Hand-over after the visit to the hospital group and the two packaging plants

They need a floor-standing three-phase online UPS cabinet with its batteries inside, for server rooms and plant rooms. Short mains failures stop their servers and lines, and the generator needs a few minutes to take over. We plan 2,000 a year.

**Electrical**
- 20 kW at 400 V, three phases and neutral, 50 or 60 Hz.
- Full load for 5 minutes on the internal batteries, with a connection for an external battery.
- Normal and reserve mains come on separate feeders. On overload or a fault the reserve takes the load by itself.
- For maintenance the load goes over to the reserve by hand. Either position takes the site's padlock, with a 5 mm shackle.

**Space**
- At most 400 mm wide, 900 mm deep over the cable entries and 1,500 mm high.
- At most 300 kg complete. It crosses a finished floor without lifting gear.
- Cabinets stand in rows with 100 mm between them.

**Site connections**
- Four power cables at the rear, 14 to 20 mm in diameter, with cores up to 16 mm².
- Data cables come from an overhead tray.
- Two M10 floor anchors at the front, 150 mm apart.

**Service**
- Failed power electronics are replaced from the front within 15 minutes, with the load still fed.
- Batteries are changed from the front within 45 minutes.
- Two people do the lifting, at most 50 kg at a time.

**Surroundings**
- At most 1 kW of heat at full load, and exhaust air at most 20 K above the room.
- The plants are dusty: incoming air is filtered, and site staff clean the filter without tools.
- IP20, also with the front open. The front locks, and its state shows from the aisle.

Our shop cuts, forms, welds, machines and paints metal, and assembles and tests. Regular suppliers cast, mould, thermoform, extrude, turn, bend wire, build circuit boards and harnesses, and stock electrical gear.

## Design

**What the brief asks in numbers**

- Output current is 20,000 / (√3 × 400) = 29 A a phase.
- Expected losses in the power circuits are three semiconductor modules at 200 W, eight chokes at 25 W and 15 W in a small converter: 815 W. I design for 830 W.
- The batteries therefore give about 20.8 kW. At 1.7 V a cell, a string of 192 cells stands at 326 V, so they deliver 64 A.

**1. Batteries: two strings of 32 blocks**

I choose 64 sealed 12 V, 9 Ah blocks in two 384 V strings. One string of 64 would float at 384 cells × 2.27 V = 872 V, above the 800 V link that feeds the inverter. Two strings share the 64 A, 32 A each, behind 40 A fuses. The price is that one string alone can't carry full load.

**2. Four packs, at the bottom**

Two packs of 32 blocks would weigh 80 kg each in blocks alone, over the 50 kg limit. Eight packs would double the plugs and fuses. Four packs hold 16 × 2.5 = 40 kg of blocks each, about 42 kg complete.

They stand in pairs on two shelves. Above the electronics, which take 556 mm of height, they would start over 600 mm from the floor and make every lift worse.

**3. Power electronics in one drawer, on edge**

Boards fixed in the cabinet couldn't be changed in 15 minutes, so rectifier, battery converter and inverter share one plug-in module of 130 x 434 x 550 mm. Lying flat, its 434 mm and the frame would exceed the 400 mm width. On edge it leaves a compartment at its left for switches, contactor and terminals. A single module gives no redundancy: during a swap the load runs on raw mains.

**4. Getting the drawer home**

- The module slides on the deck with 1 mm of play at each side and 2 mm above.
- Two 10 mm pins with 12 mm cones enter 11 mm holes. From a 3 mm tip they gather (11 − 3) / 2 = 4 mm of error.
- The pins reach full diameter in their holes 22 mm before home. The connector halves meet at 18 mm, so they are already lined up.
- A leaf catch stops the module after 330 mm, so that two people can take hold before it leaves the bay.

**5. Keeping the load fed**

Three thyristor pairs join the load to the reserve mains on overload or a fault, through fuses and a backfeed contactor. A rotary switch that makes before it breaks does the same by hand. A small lug beside its lever takes the padlock. It is screwed on at either position, so locking the other one means moving one screw.

**6. Air from front to back**

Neighbours stand close, so no air goes through the sides. Carrying 830 W at a rise of 15 K takes 830 / (1.2 × 1005 × 15) = 0.046 m³/s. Three 120 mm fans set the module's width.

The windows in the post behind the module total 0.017 m². Air passes them at 2.7 m/s, a dynamic pressure of about 4 Pa, against fans rated for 180 Pa. Foam, vents and fins add to it; their drop has yet to be worked out and set against the fans' curve. Each sink has thirteen fins 80 mm high, 0.31 m² in all. At an assumed 30 W/m²K and a fin efficiency of 77%, 200 W warms it 28 K above the air.

**7. A door that is also the filter frame**

The door has hexagonal holes 10 mm across flats at 12 mm pitch, 69% open over their field. Four sprung zigzag wires press 5 mm foam against it and come out by hand. The door lifts off two pins and swings to 140°. A quarter-turn cam laps the side panel's flange by 6.5 mm. Screen and green light bars show the state with the door shut.

**8. Frame and shelves**

The frame is riveted galvanised sheet: a 3 mm base, four 1.5 mm uprights and 2 mm shelves. Welding would burn off the zinc. Each shelf carries 84 kg, or 824 N. One stepped side fold, with I about 21,000 mm⁴ over 624 mm, sags 0.3 mm under half of that. A rib stiffens the floor between.

Stop screws hold a drawn pack at 300 mm, where two people lift it over the screw by its front strap; the rear one is still inside.

**9. Cables**

Fourteen rail terminals for 16 mm² and four M32 glands serve the power cables. The gland plate stays in place when the rear covers come off. Data cables run through a separate chute to the top. The copper earth bar has (20 − 5.5) × 6 = 87 mm² left at its largest hole, so 63 A gives 0.7 A/mm².

**Making 2,000 a year**

- Frame, panels, door and module box: punched and folded, which needs no press tools of their own. This asks for one thickness a piece, open corners and tapped collars for threads. Outer panels and door are powder-coated, with threads and earth points masked.
- Small plates and the lock cam: laser-cut.
- Battery trays (8,000 a year), screen bezel and housing: moulded, with draft and even walls.
- Battery hoods: die-cut 1 mm polycarbonate, folded hot. A moulding this deep would hardly fill at 1 mm.
- Heat sinks and door trims: sawn from extrusions.
- Handles and filter wires: bent. Guide pins: turned.
- Circuit boards: built by the board supplier.
- Bought: batteries, switches, fuses, fans, semiconductors, chokes, connectors, screen, lock, hinges, castors and feet.

**Order of assembly**

1. Fit castors and feet to the base; rivet on uprights, shelves, tray rails and deck.
2. Rivet in the module bay with its partition, gear plate, terminal bracket, roof and chute.
3. Fit rails, switches, terminals and static bypass; wire them.
4. Fit the top, then the switch panel with its ports and control board.
5. Fit gland plate, rear covers and side panels.
6. Build and test the module; slide it in and screw it down.
7. Load and strap the packs; slide them in, fit the retaining bars, plug up and close the cover.
8. Fit the floor bracket; build and hang the door, connect it and test at full load.

**Check against the brief**

The model that follows has none of the four changes asked for in this table yet, and all four hold up its release.

| Target | Verdict |
|---|---|
| 20 kW, 400 V, 50 or 60 Hz | To be tested at full load |
| 5 minutes on batteries | To be tested; 54 W a cell |
| External battery | Met: two terminals, 63 A fuses; it shares the 64 A with the internal strings and can't carry full load alone to the end of discharge |
| Separate feeders, automatic transfer | Feeders open: each has its own terminals, but their neutrals are joined inside. The buyer has to be asked whether both share one earthed neutral; if not, the reserve needs an isolating transformer. Transfer to be tested |
| Manual transfer, padlock in either position | Fit met: 6 mm holes for the 5 mm shackle; the lug moves by one screw. That screw stays within reach of a hex key, so the padlock can be got round: two riveted lugs must replace it, one just beyond each end of the lever's travel, the second a mirror image of the first so that it doesn't bar the lever's way |
| 400 mm wide | Met: 338 mm over the trim screws |
| 900 mm deep | Met: 787 mm from screen surround to glands |
| 1,500 mm high | Met: 1,303 mm over the hatch screws, about 6 mm more with the feet screwed out |
| 300 kg | Met: 252 kg |
| Moves without lifting gear | Missed: 63 kg a castor on an even floor, rated 100 kg, but 126 kg where two diagonal ones carry all. With the packs out that falls to 42 kg. They are fixed castors, so turning means skidding them. A castor could give way or the cabinet tip: all four must be rated for at least 126 kg and two must swivel, for which room under the base and stability have to be worked out |
| Rows 100 mm apart | Met: open at 112°, the door takes about 40 mm of the gap, and its free end stands in front of the neighbour |
| Four cables, 14 to 20 mm, 16 mm² | Met: glands take 13 to 21 mm, terminals 16 mm² |
| Data cables from above | Met: 62 x 20 mm openings in top and switch panel |
| M10 anchors 150 mm apart | Met: 11 mm holes at 150 mm |
| Electronics in 15 minutes, load fed | To be tested for the module: two captive screws and one connector. Missed for the thyristors, which come out through a hatch in the top, and for their trigger unit and the 24 V supply, shut in behind the gear plate. All of these must move to a plug-in tray drawn from the front; its room and connector have to be worked out |
| Batteries in 45 minutes | To be tested |
| Lifts of 50 kg | Met: pack about 42 kg; module estimated at 24 kg |
| 1 kW of heat | To be tested; 830 W expected, and up to 60 W in the fans |
| Exhaust 20 K above the room | To be tested; 16 K at 46 l/s, with the fans' 60 W |
| Filtered air, cleaned without tools | Cleaning met, though the foam has to be worked over the lock's cam; filtering missed in part, as the 7.5 mm gap round the door lets some air past the foam. A soft seal on the door's rim must close it, with a ledge at head and foot to press on, both screwed on last, as switch panel and floor bracket go in behind them from the front; the exhaust has to be tested with it |
| IP20, front open too | To be tested with the finger; vents behind the door are 9 mm square |
| Locks, state seen from the aisle | Lock met: its cam laps the flange by 6.5 mm; visibility to be tested |

The door has no stay: wide open, its edge meets the right side panel. A buffer must be added there to save the paint; the model has none yet.

design.py (build123d, millimetres) builds the pieces and their assembly, and ends with product, the parts list, where each made piece names the folder of its shop programs. Its other words: bodies: what moves as one, the first standing still; joins: how the copies of a body hold; joints: a tree, each at 0 in the pose drawn; after: joints that move first; flexible: thin and springy; stops: copies that meet at the end of a range; cables: drawn only; order: each copy with the way it comes from, and how far; show: about six seconds of the product at work; comes_out: pulls right out; in_place: wound, tied or threaded where it sits; limbs: a latch, tab or flap that bends as part of its piece; yearly: how many are made in a year; spec: the ratings, loads, sizes and flows of such a product; tools: tool points with their payload. Part 1 of 3:

FILE: design.py
"""Pieces of the cabinet and of the shut door share the cabinet's origin (floor, middle, front of the frame);
pieces of the power module share the middle of its face."""
from functools import cache
from itertools import pairwise
from math import cos, radians, sin, tan

from build123d import *
from build123d.topology import SkipClean


# Cabinet
SIDE, HEIGHT, DEPTH, SKIRT = 167.5, 1300, 700, 25  # half width, height, frame depth, ground clearance
SKIN, T, HEAVY, PLATE = 1, 1.5, 2, 3  # sheet thicknesses
POST, LEG, OPENING = 163.5, 50, 137.5  # uprights: outer face, side leg, inner edge
INNER = POST - T
FLANGE, PANEL, PANEL_TOP = 149.5, 148.5, 1297  # edges of the side panels' flanges and of the panels between them
FRONT = -15.5  # the side panels stand out before the frame, so the shut door clears knob and handles
BASE, SHELVES, DECK, ROOF, TOP = 70, (96, 410), 743, 1179, HEIGHT - SKIN  # levels
SEAM = 724  # between battery cover and switch panel
SHELF_GUIDE, SHELF_LIP, SHELF_RIB, BAR, HOLD_DOWN = 136, 697, 22, 44, 280
BAY_LEFT, BAY_RIGHT, BAY_BACK, GUIDE = 14, 146, 584, 20
GEAR_Y, TERMINAL_Y, BYPASS_FAN_Y, WALL_BACK = 66, 615, 692, 560
TERMINAL_Z, FUSE_Z, WIRE_WAY, GLAND_PLATE = 875, 1065, (918, 1012), (720, 800)
HATCH_AT, HATCH, CHUTE, CHUTE_EXIT = (80, 615), (100, 150), (96, 75, 1266), (56, 40)
TRACK, AXLE, CASTOR_HOLES, TOOTHED = 140, 41, (-32, 32), 0.5  # half track; castor axle under the base; toothed washer
VENT, VENT_PITCH, FAN_VENT_PITCH, EXHAUST_PITCH = 9, 12, 11.5, 11

# Switch panel
INPUT_AT, BREAKER_AT, ROTARY_AT = (-26.5, 952), (-101.5, 925.5), (-95.5, 795)
INPUT_WIDTH, BREAKER_WIDTH, BREAKER_HEIGHT, NOSE, NOSE_HEIGHT, ROTARY = 54, 88, 130, 45, 70, 64
TOGGLE_PIVOT, TOGGLE_THROW, LUG_R, SHACKLE = (0, 4, 62), 40, 44, (24, 13)
GRILLE_AT, OVAL_AT, OVAL, HARNESS_AT, GRIP_AT = (56, 1229), (56, 1282), (62, 20), (132, 1240), (0, 375)
RECESS_X, RECESS_Z, RECESS = (-97, -6), (1049, 1278), 25
PORT_FLANGE = (1090, 1260)
STRIP_AT, POLE = (-114, 1175), 5.08
CARDS, CARD_WINDOW = [(-29.5, 1231), (-29.5, 1112)], (25, 57)
CAGE_X, CONTROL_X, CONTROL_Z, CONTROL_SIZE = -57.5, -82.5, 1052, (130, 226, 1.6)
PORTS = {"USB A": (214, 16, 8), "USB B": (196, 13, 12), "Alarm": (141, 93, 10), "Serial": (76, 32, 14), "Relay": (32, 52, 10)}  # place on the board, opening
CONTROL_HEADERS = {**{name: (122, y) for name, y in (("BREAKER", 5), ("FIRE", 32), ("LIGHTS", 44), ("FAN", 56), ("CONTACTOR", 68), ("SWITCH", 79), ("VIN", 92), ("SCREEN", 124),
                                                     ("CARD2", 140), ("CARD1", 156), ("MODULE", 170), ("PARALLEL", 191))}, "BYPASS": (106, 136), "OUTPUT": (106, 162)}
CONTROL_HOLES = [(x, y) for x in (35, 122) for y in (20, 113, 206)]
SERIAL_POSTS = [(5, PORTS["Serial"][0] + y) for y in (-12.5, 12.5)]  # D-sub 9, DIN 41652

# Power module
MODULE_AT, MODULE_W, MODULE_H, MODULE_DEPTH = (80, 0, 960), 65, 217, 550  # half width and height
EAR_IN, EAR_OUT, FANS, LAMP_AT, LEDS = 203, 236, (142, 19, -104), (-30.5, -189), [(38, -187), (38, -199)]
HANDLE_D, HANDLE_SPAN, HANDLE_Z, HANDLE_LEG, HANDLE_SLANT, HANDLE_ANGLE, HANDLE_R, HANDLE_THREAD = 7, 76, 208.5, 15.5, 19, 45, 10.5, 7
PLUG_X, PIN_D, PIN_LENGTH, PIN_CONE, PIN_TIP = -35, 10, 68, 12, 3
PIN_THREAD, PIN_STUD, PIN_SPIGOT, PIN_NECK, PIN_RELIEF, PIN_HOLE = 5, 10, 1.3, 3.8, 1.6, (3, 10)
MODULE_OUT, CATCH_X, CATCH, CATCH_R, CATCH_RISE, CATCH_RAMP = 330, 35, (20, 0.8), 3.2, 13.5, 20
ROOF_STOP, FINGER_Y, CATCH_ROOT = 12, 302, (425, 440)
HOOK_Y = ROOF_STOP + MODULE_OUT
RAMP_Y = HOOK_Y + CATCH_RISE / tan(radians(CATCH_RAMP))
POWER_SIZE, POWER_FRONT, POWER_LIFT, TERMINAL_X = (478, 366, 2.4), 46, 10, 466
IGBTS, IGBT_HEIGHT, SPRING_WASHER = [(101, y) for y in (123, 0, -123)], 17, 0.8  # on the board
CONVERTER_Y, CONVERTER, CONVERTER_HOLES = 390, (145, 105, 40), (65, 45)
IGBT_HOLES = [(x, y) for x in (-55, 55) for y in (-25, 25)]
CHOKES = [(288, 45 * (3.5 - k)) for k in range(8)]
POWER_TERMINALS = [40 * (4 - k) for k in range(9)]  # mains, neutral, battery, output
POWER_HOLES = [(x, k * y) for x, ys in ((255, (45, 135)), (326, (50, 140)), (TERMINAL_X, (60, 140))) for y in ys for k in (-1, 1)] + [(TERMINAL_X, -20)]
CONTROLLER_SIZE, CONTROLLER_FRONT, CONTROLLER_EDGE = (170, 64, 1.6), 44, 59
CONTROLLER_HOLES = [(x, y) for x in (6, 164) for y in (6, 58)]
CONTROLLER_HEADERS = {"LED 1": 15, "LED 2": 25, "Ready lamp": 35, "Fan 1": 45, "Fan 2": 60, "Fan 3": 75, "Control link": 120, "24 V in": 146}
RIBBON_ROW, RIBBON_ENDS, CONVERTER_HEADER = 6, ((36, 80), (100, 146)), (435, 36)  # ends on controller and power board
SINK_LENGTH, BYPASS_LENGTH, SINK_BASE, FIN = 150, 120, 8, 2
SINK_FINS, SINK_PITCH, SINK_HEIGHT = 13, 10, 88
BYPASS_FINS, BYPASS_PITCH, BYPASS_HEIGHT, BYPASS_FOOT, BYPASS_AT = 8, 11.5, 62, 55, (80, 600, ROOF + T)
THYRISTORS, THYRISTOR_HOLES = (-23, 0, 23), (-40, 40)

# Batteries
BLOCK, BLOCK_X, BLOCK_PITCH, HOOD, STRAP = (94, 151, 65), -6, 153, (124, 618, 255), (25, 1.5)
TRAY, TRAY_WALL, TRAY_NOSE, TRAY_X, RUNNER = (132, 650, 41), 2.5, 28, 69, 6
TRAY_Y, TRAY_FLOOR, HOOD_Y = BAR + 1.5, RUNNER + TRAY_WALL, TRAY_NOSE + 0.5
TRAY_OUT, STOP_X, STOP_Y = 300, 55, 60
PACK_TOP = TRAY_FLOOR + 4 * BLOCK[2] + SKIN
COLUMNS = [HOOD_Y + HOOD[1] / 2 + BLOCK_PITCH * (k - 1.5) for k in range(4)]
PACK_PLUG, PACK_FUSE, PACK_X, PACK_Z, EAR = (36, 48, 16), (26, 80, 22), (-22, 25), 150, 8

# Door
DOOR_SIDE, DOOR_EDGE, DOOR_FRONT, DOOR_BACK, DOOR_TOP = 164.5, 149, -44, FRONT - 7.5, 1298
DOOR_IN, PIVOT, HINGES, SWING, FULL_SWING = DOOR_FRONT + SKIN, (164, FRONT - 3.75), (250, 1085), 112, 140.6
HEX, HEX_PITCH, HEX_FIELD = 10, 12, (256, 125, 1135)  # across flats, pitch; width, bottom and top
HEX_RISE = round(HEX_PITCH * cos(radians(30)), 1)
TRIM, TRIM_WALL, TRIM_SLOTS, TRIM_SLOT, TRIM_SCREW = (20, 16), 3, (231, 1092), 3.4, 10
TRIM_MIDDLE = (SKIRT + DOOR_TOP) / 2
FOAM, WIRE_D, WIRE_R, WIRES = 5, 2, 8, (170, 445, 720, 995)
WIRE_Y = DOOR_IN + FOAM + WIRE_D / 2 - 1
ZIGZAG = [(-DOOR_SIDE, 0), (-135, 0), (-100, 52), (-35, -52), (35, 52), (100, -52), (135, 0), (DOOR_SIDE, 0)]
LOCK_D, LOCK_FLATS, CAM_PLAY = 19, 16, 0.6
LOCK_AT, LOCK_LENGTH, KEEPERS, KEEPER_X, LIGHTS = (-112, 831), 14, (831, 1022), -158.5, [(-141, 1220), (141, 1220)]
SCREEN_Z, SCREEN, BEZEL, BEZEL_DROP, HOUSING, WALL = 1222, (121, 76, 7), (155, 132), 10, (134, 68, 32), 2.5
HOUSING_FLANGE, HOUSING_DROP, SCREEN_WINDOW = (150, 120), 8, (110, 66)
GASKET, GASKET_GAP = 1.5, 1
DISPLAY_HOLES = [(x, y) for x in (-66, 66) for y in (-58, 44)]
SCREEN_PLUG, SCREEN_POLES, SCREEN_BACK = 20, 6, (51.5, 28.5, 16)

CUT = Mode.SUBTRACT
VENT_HOLE, HEX_HOLE = Rectangle(VENT, VENT).wire(), RegularPolygon(HEX / 2, 6, False, 30).wire()
UP = (Align.CENTER, Align.CENTER, Align.MIN)
WAYS = {sign + axis: Vector(*[k * (axis == a) for a in "xyz"]) for sign, k in (("+", 1), ("-", -1)) for axis in "xyz"}


def on(way, level, points):
    """Places on a face; each point gives the two other coordinates."""
    k = "xyz".index(way[1])
    x_dir = {"x": (0, 1, 0), "y": (-WAYS[way].Y, 0, 0), "z": (1, 0, 0)}[way[1]]
    return [Plane((*p[:k], level, *p[k:]), x_dir, WAYS[way]).location for p in points]


def grid(first, second):
    return [(a, b) for a in first for b in second]


def both(size, middle=0):
    return middle - size, middle + size


def within(frame, places):
    return [frame * place for place in places]


def below(places, depth):
    return [place * Pos(0, 0, -depth) for place in places]


# Frames of the sub-assemblies
MODULE = Pos(MODULE_AT)
DOOR = Pos(PIVOT) * Rot(0, 0, SWING) * Pos(-Vector(PIVOT))
POWER = on("+x", POWER_LIFT - MODULE_W, [(POWER_FRONT, 0)])[0]
CONTROLLER = on("-z", MODULE_H - POWER_LIFT, [(-CONTROLLER_SIZE[1] / 2, CONTROLLER_FRONT)])[0] * Rot(0, 0, -90)
CONTROL = on("+x", CONTROL_X - CONTROL_SIZE[2], [(RECESS + 2, CONTROL_Z)])[0]
DISPLAY_FRONT, DISPLAY_BACK = on("-y", DOOR_FRONT, [(0, SCREEN_Z)])[0], on("+y", DOOR_IN, [(0, SCREEN_Z)])[0]
SHORT_RAILS = on("-y", GEAR_Y, [INPUT_AT, BREAKER_AT])
SCREEN_SOCKET = Pos(SCREEN_PLUG, -SCREEN_BACK[1] - 16, -12) * Rot(0, 0, 90)
LONG_RAILS, REAR_RAILS = on("+z", DECK, grid([-84], (190, 350, 500))), on("+y", TERMINAL_Y, grid([-64], (TERMINAL_Z, FUSE_Z)))
RAIL_LENGTHS, TERMINAL_PITCH = (60, 150, 160), 10.3
TERMINALS = [REAR_RAILS[0] * Pos(TERMINAL_PITCH * (6.5 - k), 0, 0) for k in range(14)]
TRAYS, HOOD_SEAT = [Pos(x, TRAY_Y, z) for z in SHELVES for x in both(TRAY_X)], Pos(0, HOOD_Y, PACK_TOP - HOOD[2])
BLOCKS = [Pos(BLOCK_X, y, TRAY_FLOOR + BLOCK[2] * layer) for layer in range(4) for y in COLUMNS]
PACK_SEATS = on("-y", 0, grid(PACK_X, [PACK_Z]))
CASTORS, FEET = (grid(both(TRACK), (y, DEPTH - y)) for y in (95, 32))
LUG_SEATS = [on("-y", -T, [ROTARY_AT])[0] * Rot(0, 0, angle) for angle in (0, 90)]
CONVERTER_SEAT = on("-x", MODULE_W - T, [(CONVERTER_Y, 0)])[0]
PLUG = on("+y", MODULE_DEPTH, [(PLUG_X, 0)])[0]
SOCKET = on("-y", BAY_BACK, [(MODULE_AT[0] + PLUG_X, MODULE_AT[2])])[0]
PINS = on("+y", MODULE_DEPTH, grid([PLUG_X], both(120)))
CAPTIVES = on("-y", -T, [(-57, 228), (57, -228)])
BYPASS_FAN = on("+y", BYPASS_FAN_Y - T, [(BYPASS_AT[0], 1215)])[0]
GROMMETS = on("+z", DECK, [(-32, 35)]) + on("-y", GEAR_Y, grid([-26], (860, 805))) + on("+x", BAY_LEFT, [(460, 1262)])
GLANDS = on("+y", DEPTH + T, grid((-105, -40, 25, 90), [770]))
SMALL_GROMMETS = on("-y", -T, [HARNESS_AT]) + on("+z", SHELVES[1], [(0, 21)])
OVALS = on("-y", -T, [OVAL_AT]) + on("+z", TOP, [CHUTE_EXIT])

# Fastenings
CORNERS_Y = (18, 38, DEPTH - 38, DEPTH - 18)
BASE_RIVETS, SHELF_RIVETS, RAIL_RIVETS = (on("-x", -POST, grid(CORNERS_Y, levels)) + on("+x", POST, grid(CORNERS_Y, levels))
                                          for levels in ([48], [z + 36 for z in SHELVES], [z + HOLD_DOWN - 62 for z in SHELVES]))
RIB_RIVETS = [p for z in SHELVES for p in on("+z", z, grid([0], (90, 370, 650)))]
DECK_RIVETS = on("-x", -POST, grid(CORNERS_Y, [DECK - 14])) + on("+x", POST, grid(CORNERS_Y, [DECK + 34]))
BAY_RIVETS = (on("+x", POST, grid(CORNERS_Y, [ROOF - 36])) + on("-x", BAY_LEFT - T, grid((30, 330, 670), [ROOF + 14]) + grid((20, 55), [CHUTE[2] + 13]))
              + on("-x", -POST, grid([38], (790, 990)) + grid([DEPTH - 38], (790, 880, FUSE_Z)))
              + on("+z", DECK + T, grid([1], (110, 320, 530)) + grid((-120, -30), (GEAR_Y + 12, TERMINAL_Y - 14)) + grid((50, 104), [BAY_BACK + 14]))
              + on("+z", ROOF + T, grid((50, 104), [BAY_BACK + 14])))
WALL_STUDS = on("-x", BAY_LEFT, grid([GEAR_Y + 13], (790, 990)) + grid([WALL_BACK - 10], (770, 880, FUSE_Z)))
TOP_RIVETS = on("-x", -POST, grid(CORNERS_Y, [TOP - 15])) + on("+x", POST, grid(CORNERS_Y, [TOP - 15]))
TOP_STUD, HATCH_SCREWS = on("-z", TOP, [(-20, 580)]), on("+z", TOP + T, grid(both(59, HATCH_AT[0]), both(60, HATCH_AT[1])))
LUG_SCREWS = [seat * Pos(LUG_R, 0, T) for seat in LUG_SEATS]
EDGE_X, SEAM_X = 154, 142
SIDE_SCREWS = [p for way, y in (("-y", FRONT), ("+y", DEPTH + SKIN)) for p in on(way, y, grid(both(EDGE_X), (100, 322, 544, 930, 1280)))]
SIDE_SCREWS += on("-y", FRONT, grid([-EDGE_X], both(30, LOCK_AT[1])))  # back the flange where the cam pulls
KEEPER_RIVETS = on("-y", FRONT - T, [(KEEPER_X, z) for keeper in KEEPERS for z in both(13, keeper)])
HINGE_SCREWS = on("-y", FRONT - HEAVY, [(EDGE_X, z - step) for z in HINGES for step in (8, 22)])
SIDE_STANDOFFS = on("-y", T, [(p.position.X, p.position.Z) for p in SIDE_SCREWS + HINGE_SCREWS if p.position.Y < 0])
COVER_SCREWS = on("-y", -T, grid(both(SEAM_X), (84, 247, 411, 575, 702)))
PANEL_SCREWS = on("-y", -T, grid([-SEAM_X], (732, 832, 1064, 1252)) + grid([5], (877, 1112, 1237)) + [(-3, 732), (139, 1208)])
PORT_SCREWS = on("-y", -T, grid([-108], (1048, 1273)))
REAR_SCREWS, GLAND_SCREWS, LID_SCREWS = (on("+y", DEPTH + T, grid(both(SEAM_X), levels)) for levels in ((84, 400, 704), (732, 786), (830, 1050, 1260)))
BONDS = [SIDE_SCREWS[10], SIDE_SCREWS[15], REAR_SCREWS[0], LID_SCREWS[0], PANEL_SCREWS[0], HATCH_SCREWS[0]]  # earth the painted panels; top and door have studs
BRACKET_BOLTS = on("-y", -HEAVY - 1.6, grid((-119.5, 0, 119.5), [54]))
CASTOR_SCREWS = on("-z", BASE - PLATE - 3, [(x, y + step) for x, y in CASTORS for step in CASTOR_HOLES])
BAR_BOLTS = [p for z in SHELVES for p in on("+z", z + HEAVY, grid(both(TRAY_X), [BAR - 11]))]
STOP_SCREWS = [p for z in SHELVES for p in on("+z", z, grid(both(TRAY_X, STOP_X), [STOP_Y]))]
PACK_RIVETS = [seat * Pos(0, y, 2) for seat, size in zip(PACK_SEATS, (PACK_PLUG, PACK_FUSE)) for y in both((size[1] + EAR) / 2)]
RAIL_SCREWS = [rail * Pos(x, 0, 1) for rails, length in zip((SHORT_RAILS, LONG_RAILS, REAR_RAILS), RAIL_LENGTHS) for rail in rails for x in both(0.3 * length)]
ROTARY_SCREWS = on("-y", GEAR_Y - 3, grid([ROTARY_AT[0]], both(38, ROTARY_AT[1])))
EARTH_AT, EARTH_BAR, EARTH_PITCH = (-66, 822), (140, 6, 20), 14
EARTH_HOLES = on("+y", TERMINAL_Y + EARTH_BAR[1], [(EARTH_AT[0] + EARTH_PITCH * (k - 4.5), EARTH_AT[1]) for k in range(10)])
EARTH_BOLTS, EARTH_SCREWS = EARTH_HOLES[::9], EARTH_HOLES[1:9]  # four screws for the installer's cables, four for the factory's leads
SHOULDER, SOCKET_HOLES = 4.3, both(67)
SOCKET_SCREWS, PLUG_SCREWS = ([frame * Pos(0, y, height) for y in SOCKET_HOLES] for frame, height in ((SOCKET, SHOULDER), (PLUG, 4)))
BYPASS_STUDS = on("+z", ROOF, grid(both(49, BYPASS_AT[0]), both(45, BYPASS_AT[1])))
THYRISTOR_SCREWS = [Pos(BYPASS_AT) * Pos(x, y, BYPASS_HEIGHT + 6) for x, y in grid(THYRISTORS, THYRISTOR_HOLES)]
BYPASS_FAN_SCREWS = [BYPASS_FAN * Pos(x, y, T) for x, y in grid(both(25), both(25))]
CARD_SCREWS = on("-y", RECESS - 1, [(x + 17.5 * k, z + 21 * k) for x, z in CARDS for k in (-1, 1)])
CAGE_SCREW = on("-y", RECESS, [(CARDS[0][0], 1171)])
CAGE_STUDS, SLOT_SCREWS = on("+y", RECESS, grid([-47], (1069, 1188))), on("-x", CAGE_X - T, grid((60, 125), [z for _, z in CARDS]))
STRIP_SCREWS = on("-x", RECESS_X[0] - SKIN - 3, grid([14], both(74, STRIP_AT[1])))
CONTROL_SCREWS = [CONTROL * Pos(p) * Rot(180, 0, 0) for p in CONTROL_HOLES]
FAN_SCREWS = on("-y", -2 * T, [p for z in FANS for p in grid(both(52.5), both(52.5, z))])
HANDLE_SCREWS = on("+y", T, grid(both(HANDLE_SPAN / 2), both(HANDLE_Z)))
MODULE_SCREWS = on("+x", MODULE_W, grid((60, 295, 530), both(192)))
CONVERTER_SCREWS = on("+x", MODULE_W, grid(both(CONVERTER_HOLES[0], CONVERTER_Y), both(CONVERTER_HOLES[1])))
CATCH_STUDS = on("-z", MODULE_H, grid([CATCH_X], CATCH_ROOT))
SINK_SCREWS = [POWER * Pos(at) * Pos(*p, POWER_SIZE[2] + IGBT_HEIGHT + SINK_BASE) for at in IGBTS for p in IGBT_HOLES]
POWER_SCREWS = [POWER * Pos(*p, POWER_SIZE[2]) for p in POWER_HOLES]
CHOKE_SCREWS = [POWER * Pos(p) * Rot(180, 0, 0) for p in CHOKES]
CONTROLLER_SCREWS = [CONTROLLER * Pos(*p, CONTROLLER_SIZE[2]) for p in CONTROLLER_HOLES]
POWER_STANDOFFS = on("+x", -MODULE_W, [(p.position.Y, p.position.Z) for p in SINK_SCREWS + POWER_SCREWS]) + below(CONTROLLER_SCREWS, POWER_LIFT + CONTROLLER_SIZE[2])
LEAF_SCREWS = on("+y", DOOR_BACK + HEAVY, [(EDGE_X, z + step) for z in HINGES for step in (8, 22)])
DOOR_STRIPS = (SKIRT + 10, DOOR_TOP - 10)
DOOR_SCREWS = on("+y", DOOR_BACK + T, grid(both(72), DOOR_STRIPS))
TRIM_SCREWS = [p for way, x in (("-x", -SIDE), ("+x", SIDE)) for p in on(way, x, grid([DOOR_FRONT - TRIM_WALL + TRIM_SCREW], TRIM_SLOTS))]
DISPLAY_SCREWS = [DISPLAY_BACK * Pos(*p, WALL) for p in DISPLAY_HOLES]
CAM_SEAT = on("+y", DOOR_FRONT + LOCK_LENGTH + PLATE, [LOCK_AT])
DOOR_STUD = on("-z", DOOR_TOP, [(125, -33)])

# ---------------------------------------------------------------- Features

def fold(axis, span, t, *line, radius=None):
    """Sheet of thickness t left of a line (right of it if t < 0), drawn along an axis; the inside radius is t unless given."""
    left = [(Vector(b) - Vector(a)).normalized().rotate(Axis.Z, 90) for a, b in pairwise(line)]
    middle = [Vector(p) + (m + n) * (t / 2 / (1 + m.dot(n))) for p, m, n in zip(line, left[:1] + left, left + left[-1:])]
    with BuildSketch({"x": Plane.YZ, "y": Plane.XZ, "z": Plane.XY}[axis].offset(-span[0] if axis == "y" else span[0])) as section:
        with BuildLine():
            FilletPolyline(*middle, radius=(radius or abs(t)) + abs(t) / 2)
        trace(line_width=abs(t))
    extrude(section.sketch, amount=span[1] - span[0], dir=WAYS["+" + axis])


def block(xs, ys, zs, mode=Mode.ADD):
    with Locations((min(xs), min(ys), min(zs))):
        Box(*(abs(b - a) for a, b in (xs, ys, zs)), align=Align.MIN, mode=mode)


def disc(d, start, end, at=((0, 0),), mode=Mode.ADD):
    with Locations(*[(*p, start) for p in at]):
        Cylinder(d / 2, end - start, align=UP, mode=mode)


def drill(places, d, reach=6):
    with SkipClean(), Locations(*places):
        Cylinder(d / 2, 2 * reach, mode=CUT)


def window(places, width, height, reach=6):
    with SkipClean(), Locations(*places):
        Box(width, height, 2 * reach, mode=CUT)


def slot(places, length, width, reach=6, angle=0):
    with BuildSketch(*places) as outline:
        SlotOverall(length, width, angle)
    extrude(outline.sketch, amount=reach, both=True, mode=CUT)


def tap(piece, places, m, under, t=T, most=3):
    """Tapped collars for those screws that meet this piece, whose sheet begins so far under their heads."""
    places = [p for p in places if piece.part.is_inside((p * Pos(0, 0, -under - t / 2)).position)]
    height = min(most, 0.2 * m + 0.4 * t)
    if places:
        with SkipClean(), Locations(*below(places, under + t + height)):
            Cylinder((m + t) / 2, height, align=UP)
        drill(below(places, under), m, t + height)


def field(centre, columns, rows, across=VENT_PITCH, up=VENT_PITCH):
    return [(centre[0] + p.position.X, centre[1] + p.position.Y) for p in GridLocations(across, up, columns, rows).local_locations]


def perforated(part, y, t, hole, points):
    """The part with a field of holes through its upright sheet, which runs from y to y + t."""
    sheet = [max((f for f in part.faces() if abs(f.center().Y - at) < 0.01), key=lambda f: f.area) for at in (y, y + t)]
    rims = [[Plane.XZ.offset(-at).location * Pos(p) * hole for p in points] for at in (y, y + t)]
    skins = [Face(face.outer_wire(), [*face.inner_wires(), *more]) for face, more in zip(sheet, rims)]
    walls = [wall for rim in rims[0] for wall in Shell.extrude(rim, (0, t, 0)).faces()]
    return Solid(Shell([f for f in part.faces() if f not in sheet] + skins + walls))


def rounded(width, height, radius, start, end, at=(0, 0), taper=0, blend=0, mode=Mode.ADD):
    """A rounded rectangle drawn from one level to another, where its edges may be blended."""
    with BuildPart() as prism:
        with BuildSketch(Plane.XY.offset(start)):
            with Locations(at):
                RectangleRounded(width, height, radius)
        extrude(amount=end - start, taper=taper)
        if blend:
            fillet(prism.edges().group_by(Axis.Z)[-1 if end > start else 0], blend)
    add(prism.part, mode=mode)


# ---------------------------------------------------------------- Frame

def make_base():
    with BuildPart() as base:
        fold("y", (6, DEPTH - 6), PLATE, (INNER, 30), (INNER, BASE), (-INNER, BASE), (-INNER, 30))
        fold("x", both(OPENING - 0.5), PLATE, (DEPTH, 30), (DEPTH, BASE), (0, BASE), (0, 30))
        drill(BASE_RIVETS, 4.2)
        drill(on("+z", BASE, FEET), 17)
        tap(base, CASTOR_SCREWS, 6, 3, PLATE, most=1.5)  # these collars face the dies
        tap(base, BRACKET_BOLTS, 8, HEAVY + 1.6, PLATE)
    return base.part


def make_upright(side, front):
    """side: -1 left, 1 right."""
    y, back = (0, LEG) if front else (DEPTH, DEPTH - LEG)
    with BuildPart() as upright:
        fold("z", (SKIRT, TOP - 4), T * side * (1 if front else -1), (side * OPENING, y), (side * POST, y), (side * POST, back))
        if front and side == 1:  # room for the module
            block((0, PANEL), (0, T), (SEAM - 8, HEIGHT), CUT)
        if front and side == -1:  # room for the battery breaker
            window(on("-y", 0, [BREAKER_AT]), BREAKER_WIDTH + 4, BREAKER_HEIGHT + 4)
        drill(BASE_RIVETS + SHELF_RIVETS + RAIL_RIVETS + DECK_RIVETS + BAY_RIVETS + TOP_RIVETS, 4.2)
        drill(SIDE_STANDOFFS, 7.1)
        tap(upright, SIDE_SCREWS, 4, SKIN)
        tap(upright, COVER_SCREWS + PANEL_SCREWS + REAR_SCREWS + GLAND_SCREWS + LID_SCREWS, 4, T)
    return upright.part


def make_shelf():
    """Stepped sides guide the trays, and the rear lip stops them."""
    level, wall = Pos(0, 0, -SHELVES[1]), SHELF_GUIDE + HEAVY
    half = [(wall, -HEAVY), (wall, 20), (INNER, 20), (INNER, 48)]
    with BuildPart() as shelf:
        fold("y", (6, SHELF_LIP - 2), HEAVY, *[(-x, z) for x, z in half[::-1]], *half)
        fold("x", both(SHELF_GUIDE - 2), HEAVY, (4, -22), (4, -HEAVY), (SHELF_LIP + HEAVY, -HEAVY), (SHELF_LIP + HEAVY, 20))
        drill(within(level, SHELF_RIVETS + RIB_RIVETS), 4.2)
        drill([level * SMALL_GROMMETS[1]], 20)
        tap(shelf, within(level, BAR_BOLTS), 5, HEAVY, HEAVY)
        tap(shelf, within(level, STOP_SCREWS), 5, 0, HEAVY)
    return shelf.part


def make_shelf_rib():
    with BuildPart() as rib:
        fold("y", (STOP_Y + 10, SHELF_LIP - 10), -T, (-SHELF_RIB, -22), (-SHELF_RIB, -HEAVY), (SHELF_RIB, -HEAVY), (SHELF_RIB, -22))
        drill(within(Pos(0, 0, -SHELVES[0]), RIB_RIVETS), 4.2)
    return rib.part


def make_tray_rail():
    """Keeps a pack upright, and holds its rear down as it is drawn. Origin at shelf level, half way back."""
    face, top = SHELF_GUIDE - 1, HOLD_DOWN + T
    with BuildPart() as rail:
        fold("y", both(DEPTH / 2 - 6), T, (INNER, top - 76), (INNER, top - 42), (face, top - 42), (face, top), (face - 20, top))
        drill(within(Pos(0, -DEPTH / 2, -SHELVES[0]), RAIL_RIVETS), 4.2)
    return rail.part


def make_retaining_bar():
    with BuildPart() as bar:
        fold("x", both(125), HEAVY, (BAR - 18, 0), (BAR, 0), (BAR, 30))
        block(both(15), (0, BAR - 9), (0, HEAVY), CUT)  # room for the grommet
        drill(within(Pos(0, 0, -SHELVES[0]), BAR_BOLTS), 5.5)
    return bar.part


def make_deck():
    """The step at the right guides the module."""
    with BuildPart() as deck:
        fold("y", (3, DEPTH - 3), -T, (-INNER, DECK - 25), (-INNER, DECK), (BAY_RIGHT, DECK), (BAY_RIGHT, DECK + GUIDE), (INNER - T, DECK + GUIDE), (INNER - T, DECK + 46))
        fold("x", (0.5 - OPENING, BAY_RIGHT - T), -T, (0, DECK - 25), (0, DECK), (LEG, DECK))
        fold("x", both(OPENING - 0.5), T, (DEPTH, DECK - 25), (DEPTH, DECK), (DEPTH - LEG, DECK))
        drill(DECK_RIVETS + BAY_RIVETS, 4.2)
        drill(GROMMETS[:1], 30)
        tap(deck, PANEL_SCREWS + within(MODULE, CAPTIVES), 4, T)
        tap(deck, RAIL_SCREWS, 4, 1)
    return deck.part


def make_partition():
    with BuildPart() as partition:
        fold("y", (4, WALL_BACK), T, (-8, DECK), (BAY_LEFT, DECK), (BAY_LEFT, TOP - 9))
        block((BAY_LEFT - T, BAY_LEFT), (WALL_BACK, BYPASS_FAN_Y - 3), (ROOF - 13, TOP - 9))
        for span, y in ((PORT_FLANGE, SKIN), ((855, 900), 0)):  # the port plate lies on the upper flange
            fold("z", span, T, (-3, y), (BAY_LEFT, y), (BAY_LEFT, LEG))
            tap(partition, PANEL_SCREWS, 4, T + y)
        drill(BAY_RIVETS, 4.2)
        drill(WALL_STUDS, 4)
        drill(GROMMETS[3:], 30)
    return partition.part


def make_bay_roof():
    with BuildPart() as roof:
        fold("y", (3, BYPASS_FAN_Y - 3), T, (BAY_LEFT, ROOF + 26), (BAY_LEFT, ROOF), (BAY_RIGHT, ROOF), (BAY_RIGHT, ROOF - GUIDE - 1), (INNER - T, ROOF - GUIDE - 1), (INNER - T, ROOF - 48))
        fold("x", (BAY_LEFT + 3, BAY_RIGHT - T), T, (0, ROOF + 20), (0, ROOF), (LEG, ROOF))
        block((125, BAY_RIGHT - T), (0, T), (ROOF + 20, ROOF + 38))
        fold("x", both(36, BYPASS_AT[0]), T, (DEPTH - LEG, ROOF), (BYPASS_FAN_Y, ROOF), (BYPASS_FAN_Y, ROOF + 72))
        drill(BAY_RIVETS, 4.2)
        block(both(CATCH[0] / 2 + 3, MODULE_AT[0] + CATCH_X), (ROOF_STOP, round(RAMP_Y)), (ROOF, ROOF + T), CUT)  # the module's catch runs here
        drill(BYPASS_STUDS, 4)
        drill([BYPASS_FAN], 56)
        drill(BYPASS_FAN_SCREWS, 6)
        tap(roof, PANEL_SCREWS + within(MODULE, CAPTIVES), 4, T)
    return roof.part


def make_socket_post():
    """Shut at the right where the pins of an upturned module would arrive."""
    left, right, back, middle = BAY_LEFT + 2, BAY_RIGHT - 14, BAY_BACK + 24, MODULE_AT[2]
    with BuildPart() as post:
        fold("x", (left + 3, right - 3), T, (back, ROOF), (BAY_BACK, ROOF), (BAY_BACK, DECK), (back, DECK))
        fold("z", (DECK + 3, ROOF - 3), T, (left, back), (left, BAY_BACK), (right, BAY_BACK), (right, back))
        drill(BAY_RIVETS, 4.2)
        drill(below(within(MODULE, PINS), MODULE_DEPTH - BAY_BACK), PIN_D + 1)
        window([SOCKET], 28, 108)
        window(on("-y", BAY_BACK, grid([(left + right) / 2], both(170, middle))), 96, 60)
        window(on("-y", BAY_BACK, [(right - 35, middle)]), 50, 110)
        tap(post, SOCKET_SCREWS, 4, SHOULDER)
    return post.part


def make_cable_chute():
    """Leads the user's signal cables from the oval in the switch panel to the one in the top, apart from the power wiring."""
    right, back, floor = CHUTE
    with BuildPart() as chute:
        fold("y", (3, back - 3), T, (BAY_LEFT, TOP - 3), (BAY_LEFT, floor), (right, floor), (right, TOP - 3))
        fold("x", (BAY_LEFT + 3, right - 3), T, (LEG, floor), (back, floor), (back, TOP - 3))
        drill(BAY_RIVETS, 4.2)
    return chute.part


def make_gear_plate():
    with BuildPart() as gear:
        fold("z", (DECK + 3, 1010), -T, (-INNER, 28), (-INNER, GEAR_Y + T), (BAY_LEFT - 2 * T, GEAR_Y + T), (BAY_LEFT - 2 * T, GEAR_Y + 24))
        fold("x", (3 - INNER, -10), T, (GEAR_Y, DECK + LEG), (GEAR_Y, DECK), (GEAR_Y + 22, DECK))
        drill(BAY_RIVETS, 4.2)
        drill(WALL_STUDS, 5)
        drill(GROMMETS[1:3], 30)
        tap(gear, RAIL_SCREWS, 4, 1)
        tap(gear, ROTARY_SCREWS, 4, 3)
    return gear.part


def make_terminal_bracket():
    left, right = T - INNER, BAY_LEFT - T
    with BuildPart() as bracket:
        fold("z", (DECK + 3, FUSE_Z + 30), -T, (left, DEPTH - 26), (left, TERMINAL_Y), (right, TERMINAL_Y), (right, WALL_BACK - 20))
        fold("x", (-137, 9), T, (TERMINAL_Y - 24, DECK), (TERMINAL_Y, DECK), (TERMINAL_Y, DECK + LEG))
        block((-140, right), (WALL_BACK - 20, TERMINAL_Y), WIRE_WAY, CUT)
        drill(BAY_RIVETS, 4.2)
        drill(WALL_STUDS, 5)
        drill(below(EARTH_SCREWS, EARTH_BAR[1]), 8)
        tap(bracket, RAIL_SCREWS, 4, 1)
        tap(bracket, EARTH_BOLTS, 5, EARTH_BAR[1])
    return bracket.part


def make_earth_bar():
    with BuildPart() as bar:
        with Locations((EARTH_AT[0], TERMINAL_Y + EARTH_BAR[1] / 2, EARTH_AT[1])):
            Box(*EARTH_BAR)
        drill(EARTH_BOLTS, 5.5)
        drill(EARTH_SCREWS, 5)
    return bar.part


def make_floor_bracket():
    with BuildPart() as bracket:
        fold("x", both(135), -HEAVY, (0, BASE - 1), (0, 0), (-45, 0))
        slot([p * Pos(0, 2.5) for p in BRACKET_BOLTS], 16, 9, angle=90)  # follows the feet, 1 down and 6 up
        drill(on("+z", 0, grid(both(75), [-27])), 11)  # M10 floor anchors
    return bracket.part


# ---------------------------------------------------------------- Panels

def make_top():
    with BuildPart() as top:
        fold("y", (3, DEPTH - 3), T, (INNER, TOP - 27), (INNER, TOP), (-INNER, TOP), (-INNER, TOP - 27))
        fold("x", both(OPENING - 0.5), T, (DEPTH, TOP - 14), (DEPTH, TOP), (DEPTH - LEG, TOP))
        block(both(INNER - 3), (FRONT + 2, 3), (TOP - T, TOP))
        window(on("+z", TOP, [HATCH_AT]), *HATCH)  # over the static bypass and its fan
        slot(OVALS[1:], *OVAL)
        drill(TOP_RIVETS, 4.2)
        drill(TOP_STUD, 4)
        tap(top, HATCH_SCREWS, 4, T)
    return top.part


def make_hatch():
    with BuildPart() as hatch:
        block(*[both(size / 2 + lap, at) for size, lap, at in zip(HATCH, (17, 7), HATCH_AT)], (TOP, TOP + T))
        drill(HATCH_SCREWS, 5)
    return hatch.part


def make_side_panel(side):
    edge, outer = side * FLANGE, side * SIDE
    with BuildPart() as panel:
        fold("z", (SKIRT, HEIGHT - 2), side * SKIN, (edge, FRONT), (outer, FRONT), (outer, DEPTH + SKIN), (edge, DEPTH + SKIN))
        fold("y", (FRONT + 2, DEPTH - 1), side * SKIN, (outer, HEIGHT - LEG), (outer, HEIGHT), (edge, HEIGHT))
        drill(SIDE_SCREWS + HINGE_SCREWS, 5)
        drill(KEEPER_RIVETS, 3.2)
    return panel.part


def make_rear_panel():
    with BuildPart() as panel:
        block(both(PANEL), (DEPTH, DEPTH + T), (SKIRT, GLAND_PLATE[0] - 1))
        drill(REAR_SCREWS, 5)
    return perforated(panel.part, DEPTH, T, VENT_HOLE, field((0, 160), 20, 4) + field((0, 670), 20, 4))


def make_gland_plate():
    """Stays in place with the installer's cables when the covers come off."""
    low, high = GLAND_PLATE
    with BuildPart() as plate:
        block(both(PANEL), (DEPTH, DEPTH + T), (low, high - 3))
        fold("x", both(OPENING - 1.5), T, (DEPTH + T, low), (DEPTH + T, high), (DEPTH - 12, high))
        drill(GLAND_SCREWS, 5)
        drill(GLANDS, 32.5)
    return plate.part


def make_terminal_cover():
    """Shuts in terminals and fuses, and lets the air out."""
    with BuildPart() as cover:
        block(both(PANEL), (DEPTH, DEPTH + T), (GLAND_PLATE[1] + 1, PANEL_TOP))
        drill(LID_SCREWS, 5)
    return perforated(cover.part, DEPTH, T, VENT_HOLE, field((74, 1040), 10, 38))


def make_battery_cover():
    vents = [p for centre in grid(both(75), (145, 204)) for p in field(centre, 10, 4)]
    with BuildPart() as cover:
        block(both(PANEL), (-T, 0), (BASE, SEAM - 1))
        window(on("-y", 0, [GRIP_AT]), 98, 20)
        drill(COVER_SCREWS, 5)
    return perforated(cover.part, -T, T, VENT_HOLE, vents)


def make_switch_panel():
    ear = MODULE_AT[2] + EAR_OUT + 1.5
    with BuildPart() as panel:
        block(both(PANEL), (-T, 0), (SEAM, PANEL_TOP))
        block((BAY_LEFT - 1, PANEL), (-T, 0), (SEAM, ear), CUT)
        block(RECESS_X, (-T, 0), RECESS_Z, CUT)
        for at, width, height in ((INPUT_AT, INPUT_WIDTH, NOSE), (BREAKER_AT, BREAKER_WIDTH, NOSE), (ROTARY_AT, ROTARY, ROTARY), (STRIP_AT, 8, 26 * POLE),
                                  ((ROTARY_AT[0], ROTARY_AT[1] - 22), ROTARY + 10, 16)):
            window(on("-y", 0, [at]), width + 1.5, height + 1.5)
        slot(OVALS[:1], *OVAL)
        drill(SMALL_GROMMETS[:1], 20)
        drill(PANEL_SCREWS + PORT_SCREWS, 5)
        drill(on("-y", 0, [(-57, 1288), (7, 1288)]), 4.2)
        tap(panel, LUG_SCREWS, 4, T)
    return perforated(panel.part, -T, T, VENT_HOLE, field(GRILLE_AT, 7, 5))


def make_padlock_lug():
    """Butts against the switch and lies along the knob's lever, so that one shackle passes through both. Origin on the knob's axis."""
    side, reach = -7.5, SHACKLE[1] + 3.5
    with BuildPart() as lug:
        fold("x", (ROTARY / 2 + 0.5, LUG_R + 8), -T, (7, 0), (side - T, 0), (side - T, reach + 7))
        block((SHACKLE[0] - 7, LUG_R), (side - T, side), both(7, reach))
        drill([Pos(LUG_R, 0)], 4.5)
        drill(on("-y", side, [(SHACKLE[0], reach)]), 6)
    return lug.part

def make_port_plate():
    (left, right), (low, high), floor = RECESS_X, RECESS_Z, RECESS + SKIN
    with BuildPart() as ports:
        fold("z", (low + 1, high - 1), -SKIN, (left - SKIN, 2), (left - SKIN, floor), (right + SKIN, floor), (right + SKIN, 2))
        fold("x", (left + 1, right - 1), SKIN, (1, low - SKIN), (floor, low - SKIN), (floor, high + SKIN), (1, high + SKIN))
        for screw in PORT_SCREWS:
            fold("z", both(9, screw.position.Z), SKIN, (-116, 0), (left, 0), (left, RECESS - 5))
        fold("z", PORT_FLANGE, -SKIN, (BAY_LEFT - 3, 0), (right, 0), (right, RECESS - 5))
        drill(PANEL_SCREWS, 5)
        for along, length, height in PORTS.values():
            window(on("-y", RECESS, [(CONTROL_X + height / 2 - 0.5, CONTROL_Z + along)]), height, length - 0.5)
        window(on("-y", RECESS, CARDS), *CARD_WINDOW)
        drill(CARD_SCREWS + CAGE_SCREW, 3.4)
        drill(CAGE_STUDS, 3)
        tap(ports, PORT_SCREWS, 4, T, SKIN)
        tap(ports, STRIP_SCREWS, 3, 3, SKIN)
    return ports.part


def make_card_cage():
    with BuildPart() as cage:
        fold("z", (CONTROL_Z + 8, CONTROL_Z + 220), T, (CAGE_X - T, RECESS + 135), (CAGE_X - T, RECESS + SKIN), (-4, RECESS + SKIN))
        window(on("-y", RECESS, CARDS), *CARD_WINDOW)
        drill(below(CONTROL_SCREWS, CAGE_X - CONTROL_X), 4.2)
        drill(CAGE_STUDS + SLOT_SCREWS, 3.4)
        tap(cage, CARD_SCREWS, 3, 2)
        tap(cage, CAGE_SCREW, 3, 1)
    return cage.part


def make_keeper():
    """Stiffens the side panel's flange where the cam catches behind it; the upper one is spare."""
    with BuildPart() as keeper:
        block(both(6.5, KEEPER_X), (FRONT - T, FRONT), both(18))
        window(on("-y", FRONT, [(KEEPER_X, 0)]), 7, 17)
        drill(within(Pos(0, 0, -KEEPERS[0]), KEEPER_RIVETS), 3.2)
    return keeper.part


# ---------------------------------------------------------------- Door

def hexagons():
    width, low, high = HEX_FIELD
    columns, rows = int(width / HEX_PITCH), int((high - low) / HEX_RISE)
    points = [(HEX_PITCH * (i - (columns - 1 - j % 2) / 2), low + HEX_RISE * (j + 0.5)) for j in range(rows) for i in range(columns - j % 2)]
    return [p for p in points if (Vector(p) - Vector(LOCK_AT)).length > 18 + HEX / 2]


def make_door():
    flat, low, high = DOOR_SIDE - 2, SKIRT + 2, DOOR_TOP - 2
    with BuildPart() as door:
        fold("z", (low, high), SKIN, (-DOOR_EDGE, DOOR_BACK), (-DOOR_SIDE, DOOR_BACK), (-DOOR_SIDE, DOOR_FRONT), (DOOR_SIDE, DOOR_FRONT), (DOOR_SIDE, DOOR_BACK), (DOOR_EDGE, DOOR_BACK))
        fold("x", both(flat), SKIN, (DOOR_BACK - 2, DOOR_TOP), (DOOR_FRONT, DOOR_TOP), (DOOR_FRONT, SKIRT), (DOOR_BACK - 2, SKIRT))
        for z, k in ((DOOR_TOP, 1), (SKIRT, -1)):
            fold("x", both(95), k * SKIN, (DOOR_BACK, z - 18 * k), (DOOR_BACK, z), (DOOR_FRONT + 5, z))
        window([DISPLAY_FRONT], 104, 58)
        with BuildSketch(*on("+y", DOOR_FRONT, [LOCK_AT])):  # double-D hole for a 19 cam lock
            Circle(LOCK_D / 2 + 0.15)
            Rectangle(LOCK_FLATS + 0.3, 2 * LOCK_D, mode=Mode.INTERSECT)
        extrude(amount=SKIN, mode=CUT)
        drill(on("-y", DOOR_FRONT, [(x, z + 62) for x, z in LIGHTS]), 5)
        drill(DISPLAY_SCREWS, 3.4)
        drill(DOOR_STUD, 4)
        drill([p for x in both(DOOR_SIDE) for p in on("+x", x, grid([WIRE_Y], WIRES))], WIRE_D + 0.4)
        tap(door, LEAF_SCREWS, 4, HEAVY, SKIN)
        tap(door, DOOR_SCREWS, 3, T, SKIN)
        tap(door, TRIM_SCREWS, 3, TRIM_WALL, SKIN)
    return perforated(door.part, DOOR_FRONT, SKIN, HEX_HOLE, hexagons())


def make_door_strip():
    with BuildPart() as strip:
        block(both(135), (DOOR_BACK, DOOR_BACK + T), both(8))
        drill(within(Pos(0, 0, -DOOR_STRIPS[0]), DOOR_SCREWS), 3.4)
    return strip.part


def trim_section():
    width, depth = TRIM
    with BuildSketch() as section:
        Polygon((0, 0), (0, depth), (-TRIM_WALL, depth), (-TRIM_WALL, TRIM_WALL), (-width, TRIM_WALL), (-width, 0), align=None)
        fillet(section.vertices().sort_by_distance((0, 0, 0))[0], TRIM_WALL)
    return section.sketch


def make_trim():
    """Origin at the outer corner, half way up."""
    with BuildPart() as trim:
        extrude(trim_section(), amount=DOOR_TOP - TRIM_MIDDLE, both=True)
        with BuildSketch(*on("+x", 0, [(TRIM[1], z - TRIM_MIDDLE) for z in TRIM_SLOTS])):
            SlotCenterToCenter(2 * (TRIM[1] - TRIM_SCREW), TRIM_SLOT)
        extrude(amount=-TRIM_WALL, mode=CUT)
    return trim.part


def make_filter():
    with BuildPart() as foam:
        block(both(DOOR_EDGE - 1), (DOOR_IN, DOOR_IN + FOAM), (SKIRT + 19, DOOR_TOP - 19))
        block((-77, DOOR_EDGE), (DOOR_IN, DOOR_IN + FOAM), (SCREEN_Z - 70, DOOR_TOP), CUT)
        drill(on("-y", DOOR_IN, [LOCK_AT]), 30)
    return foam.part


def make_filter_wire():
    """Bent longer than it sits, so that its ends spring through the door's sides against the trims."""
    with BuildPart() as wire:
        with BuildLine():
            FilletPolyline(*ZIGZAG, radius=WIRE_R)
        with BuildSketch(Plane.YZ.offset(ZIGZAG[0][0])):
            Circle(WIRE_D / 2)
        sweep()
    return wire.part


def make_lock_cam():
    """Cranked, so that its tip passes behind the side panel's flange."""
    root, tip = -LOCK_LENGTH - PLATE, DOOR_FRONT - FRONT - SKIN - CAM_PLAY - PLATE
    with BuildPart() as cam:
        fold("x", both(11), PLATE, (-9, root), (18, root), (18, tip), (44, tip))
        chamfer(cam.edges().filter_by(Axis.Z).group_by(Axis.Y)[-1], 5)
        window([Pos(0, 0, root)], 6.3, 6.3, 4)
    return cam.part


def bezel_outside():
    with BuildPart() as outside:
        rounded(*BEZEL, 7, 0, SCREEN[2] + WALL, (0, -BEZEL_DROP), taper=1.5, blend=2)
    return outside.part


def make_bezel():
    with BuildPart() as bezel:
        add(bezel_outside())
        rounded(BEZEL[0] - 2 * WALL, BEZEL[1] - 2 * WALL, 4.5, 0, SCREEN[2], (0, -BEZEL_DROP), taper=1.5, blend=1, mode=CUT)
        rounded(*SCREEN_WINDOW, 2, SCREEN[2], SCREEN[2] + WALL, taper=3, mode=CUT)
        with Locations(*DISPLAY_HOLES):
            Cone(3, 3.2, SCREEN[2], align=UP)
            Cylinder(1.15, SCREEN[2], align=UP, mode=CUT)
        fillet([e for e in bezel.edges().filter_by(GeomType.CIRCLE) if abs(e.radius - 3.2) < 0.01], 0.8)
    return bezel.part


def make_screen_gasket():
    with BuildPart() as gasket:
        Box(*SCREEN[:2], GASKET, align=UP)
        window([Location()], *SCREEN_WINDOW)
    return gasket.part


def make_chin():
    with BuildPart() as chin:
        rounded(BEZEL[0] - 6, 22, 5, 0, HEAVY)
        rounded(76, 20, 5, 0, HEAVY, (0, 12), mode=CUT)
    return chin.part


def housing_outside():
    with BuildPart() as outside:
        rounded(*HOUSING[:2], 6, 0, HOUSING[2], taper=3, blend=3)
        rounded(*HOUSING_FLANGE, 6, 0, WALL, (0, -HOUSING_DROP), taper=1.5)
        fillet(outside.faces().filter_by(Axis.Z).sort_by(Axis.Z)[1].inner_wires()[0].edges(), 1)
    return outside.part


def make_display_housing():
    with BuildPart() as housing:
        add(housing_outside())
        rounded(HOUSING[0] - 2 * WALL, HOUSING[1] - 2 * WALL, 3.5, 0, HOUSING[2] - WALL, taper=3, blend=1, mode=CUT)
        rounded(40, 16, 2, 0, 22, (-SCREEN_PLUG, -HOUSING[1] / 2), taper=3, blend=1, mode=CUT)  # the harness plugs in here
        rounded(10, 36, 2, 0, 14, (HOUSING[0] / 2 - 1, 0), taper=3, blend=1, mode=CUT)  # over the screen's service port
        disc(3.4, 0, WALL, DISPLAY_HOLES, CUT)
    return housing.part


# ---------------------------------------------------------------- Power module

def make_module_box():
    w, h, back = MODULE_W, MODULE_H, MODULE_DEPTH
    with BuildPart() as box:
        fold("z", both(h - 3), -T, (-w, 3), (-w, back), (w - 3, back))
        fold("y", (3, back - 3), T, (w - 4.5, h), (-w, h), (-w, -h), (w - 4.5, -h))
        fold("y", (45, back - 3), T, (w - T, h - 32), (w - T, h), (-w, h), (-w, -h), (w - T, -h), (w - T, 32 - h))
        for k in (-1, 1):
            fold("x", both(50), -k * T, (0, k * EAR_IN), (0, k * h), (LEG, k * h))
        window([PLUG], 26, 104)
        drill(PINS, PIN_THREAD + 0.1)
        block(both(CATCH[0] / 2 + 1, CATCH_X), (HOOK_Y - 5, round(RAMP_Y) + 2), (h - T, h), CUT)
        drill(on("+z", h, [(CATCH_X, FINGER_Y)]), 18)
        drill(CATCH_STUDS, 3)
        drill(HANDLE_SCREWS, 4.5)
        drill(POWER_STANDOFFS, 7.1)
        tap(box, PLUG_SCREWS, 4, 4)
        tap(box, MODULE_SCREWS, 3, T)
    return perforated(box.part, back - T, T, VENT_HOLE, [(x, z) for x, z in field((5, 0), 10, 38, EXHAUST_PITCH, EXHAUST_PITCH) if x > PLUG_X + 20 or abs(z) > 130])


def make_module_catch():
    """A leaf under the module's top, in the cabinet's coordinates. Its hook stops at the front of the roof's slot; a finger on its tip frees it."""
    top = MODULE_AT[2] + MODULE_H - T
    with BuildPart() as catch:
        fold("x", both(CATCH[0] / 2, MODULE_AT[0] + CATCH_X), CATCH[1],
             (CATCH_ROOT[1] + 7, top), (RAMP_Y, top), (HOOK_Y, top + CATCH_RISE), (HOOK_Y, top), (FINGER_Y - 12, top), radius=CATCH_R)
        drill(within(MODULE, CATCH_STUDS), 3.2)
    return catch.part


def make_module_lid():
    with BuildPart() as lid:
        block((MODULE_W - T, MODULE_W), (0, MODULE_DEPTH), both(MODULE_H - 2))
        drill(MODULE_SCREWS + CONVERTER_SCREWS, 3.6)
    return lid.part


def make_module_front():
    vents = [(x, z) for fan in FANS for x, z in field((0, fan), 10, 10, FAN_VENT_PITCH, FAN_VENT_PITCH) if abs(x) + abs(z - fan) < 7.5 * FAN_VENT_PITCH]
    with BuildPart() as front:
        block(both(MODULE_W), (-2 * T, -T), both(MODULE_H))
        drill(FAN_SCREWS, 6)
        drill(HANDLE_SCREWS, 4.5)
        drill(on("-y", 0, [LAMP_AT]), 22.3)  # IEC 60947-5-1 lamp hole
        drill(on("-y", 0, LEDS), 3.1)
    return perforated(front.part, -2 * T, T, VENT_HOLE, vents)


def make_ear():
    with BuildPart() as ear:
        block(both(MODULE_W), (-T, 0), (EAR_IN, EAR_OUT))
        drill(HANDLE_SCREWS, 4.5)
        drill(CAPTIVES, 6.4)
    return ear.part


def handle_path():
    """Cranked toward +y, clear of the fan grille."""
    y, z = HANDLE_SLANT * sin(radians(HANDLE_ANGLE)), HANDLE_LEG + HANDLE_SLANT * cos(radians(HANDLE_ANGLE))
    left, right = both(HANDLE_SPAN / 2)
    return [(left, 0, 0), (left, 0, HANDLE_LEG), (left, y, z), (right, y, z), (right, 0, HANDLE_LEG), (right, 0, 0)]


def make_handle():
    with BuildPart() as handle:
        with BuildLine():
            FilletPolyline(*handle_path(), radius=HANDLE_R)
        with BuildSketch(Pos(handle_path()[0])):
            Circle(HANDLE_D / 2)
        sweep()
        for d, depth in ((4, HANDLE_THREAD), (3.3, HANDLE_THREAD + 1.5)):  # tapped M4
            disc(d, 0, depth, grid(both(HANDLE_SPAN / 2), [0]), CUT)
    return handle.part


def make_guide_pin():
    """A plain spigot locates it in the module's wall; a bar through the cross hole holds it while its nut is tightened."""
    r, stud, neck, thread_start = PIN_D / 2, PIN_THREAD / 2, PIN_NECK / 2, -PIN_SPIGOT - PIN_RELIEF
    with BuildPart() as pin:
        with BuildSketch(Plane.XZ):
            Polygon((0, -PIN_STUD), (neck, -PIN_STUD), (stud, stud - neck - PIN_STUD), (stud, thread_start), (neck, thread_start), (neck, -PIN_SPIGOT), (stud, -PIN_SPIGOT),
                    (stud, 0), (r, 0), (r, PIN_LENGTH - PIN_CONE), (PIN_TIP / 2, PIN_LENGTH), (0, PIN_LENGTH), align=None)
        revolve(axis=Axis.Z)
        drill(on("+x", 0, [(0, PIN_HOLE[1])]), PIN_HOLE[0])
    return pin.part


def sink_section():
    half = SINK_PITCH * (SINK_FINS - 1) / 2 + FIN / 2
    with BuildSketch() as section:
        Rectangle(2 * half, SINK_BASE, align=(Align.CENTER, Align.MIN))
        with GridLocations(SINK_PITCH, 0, SINK_FINS, 1):
            Rectangle(FIN, SINK_HEIGHT, align=(Align.CENTER, Align.MIN))
    return section.sketch


def make_heat_sink():
    with BuildPart() as sink:
        extrude(Plane.YZ * sink_section(), amount=SINK_LENGTH / 2, both=True)
        disc(4.5, 0, SINK_BASE, IGBT_HOLES, CUT)
    return sink.part
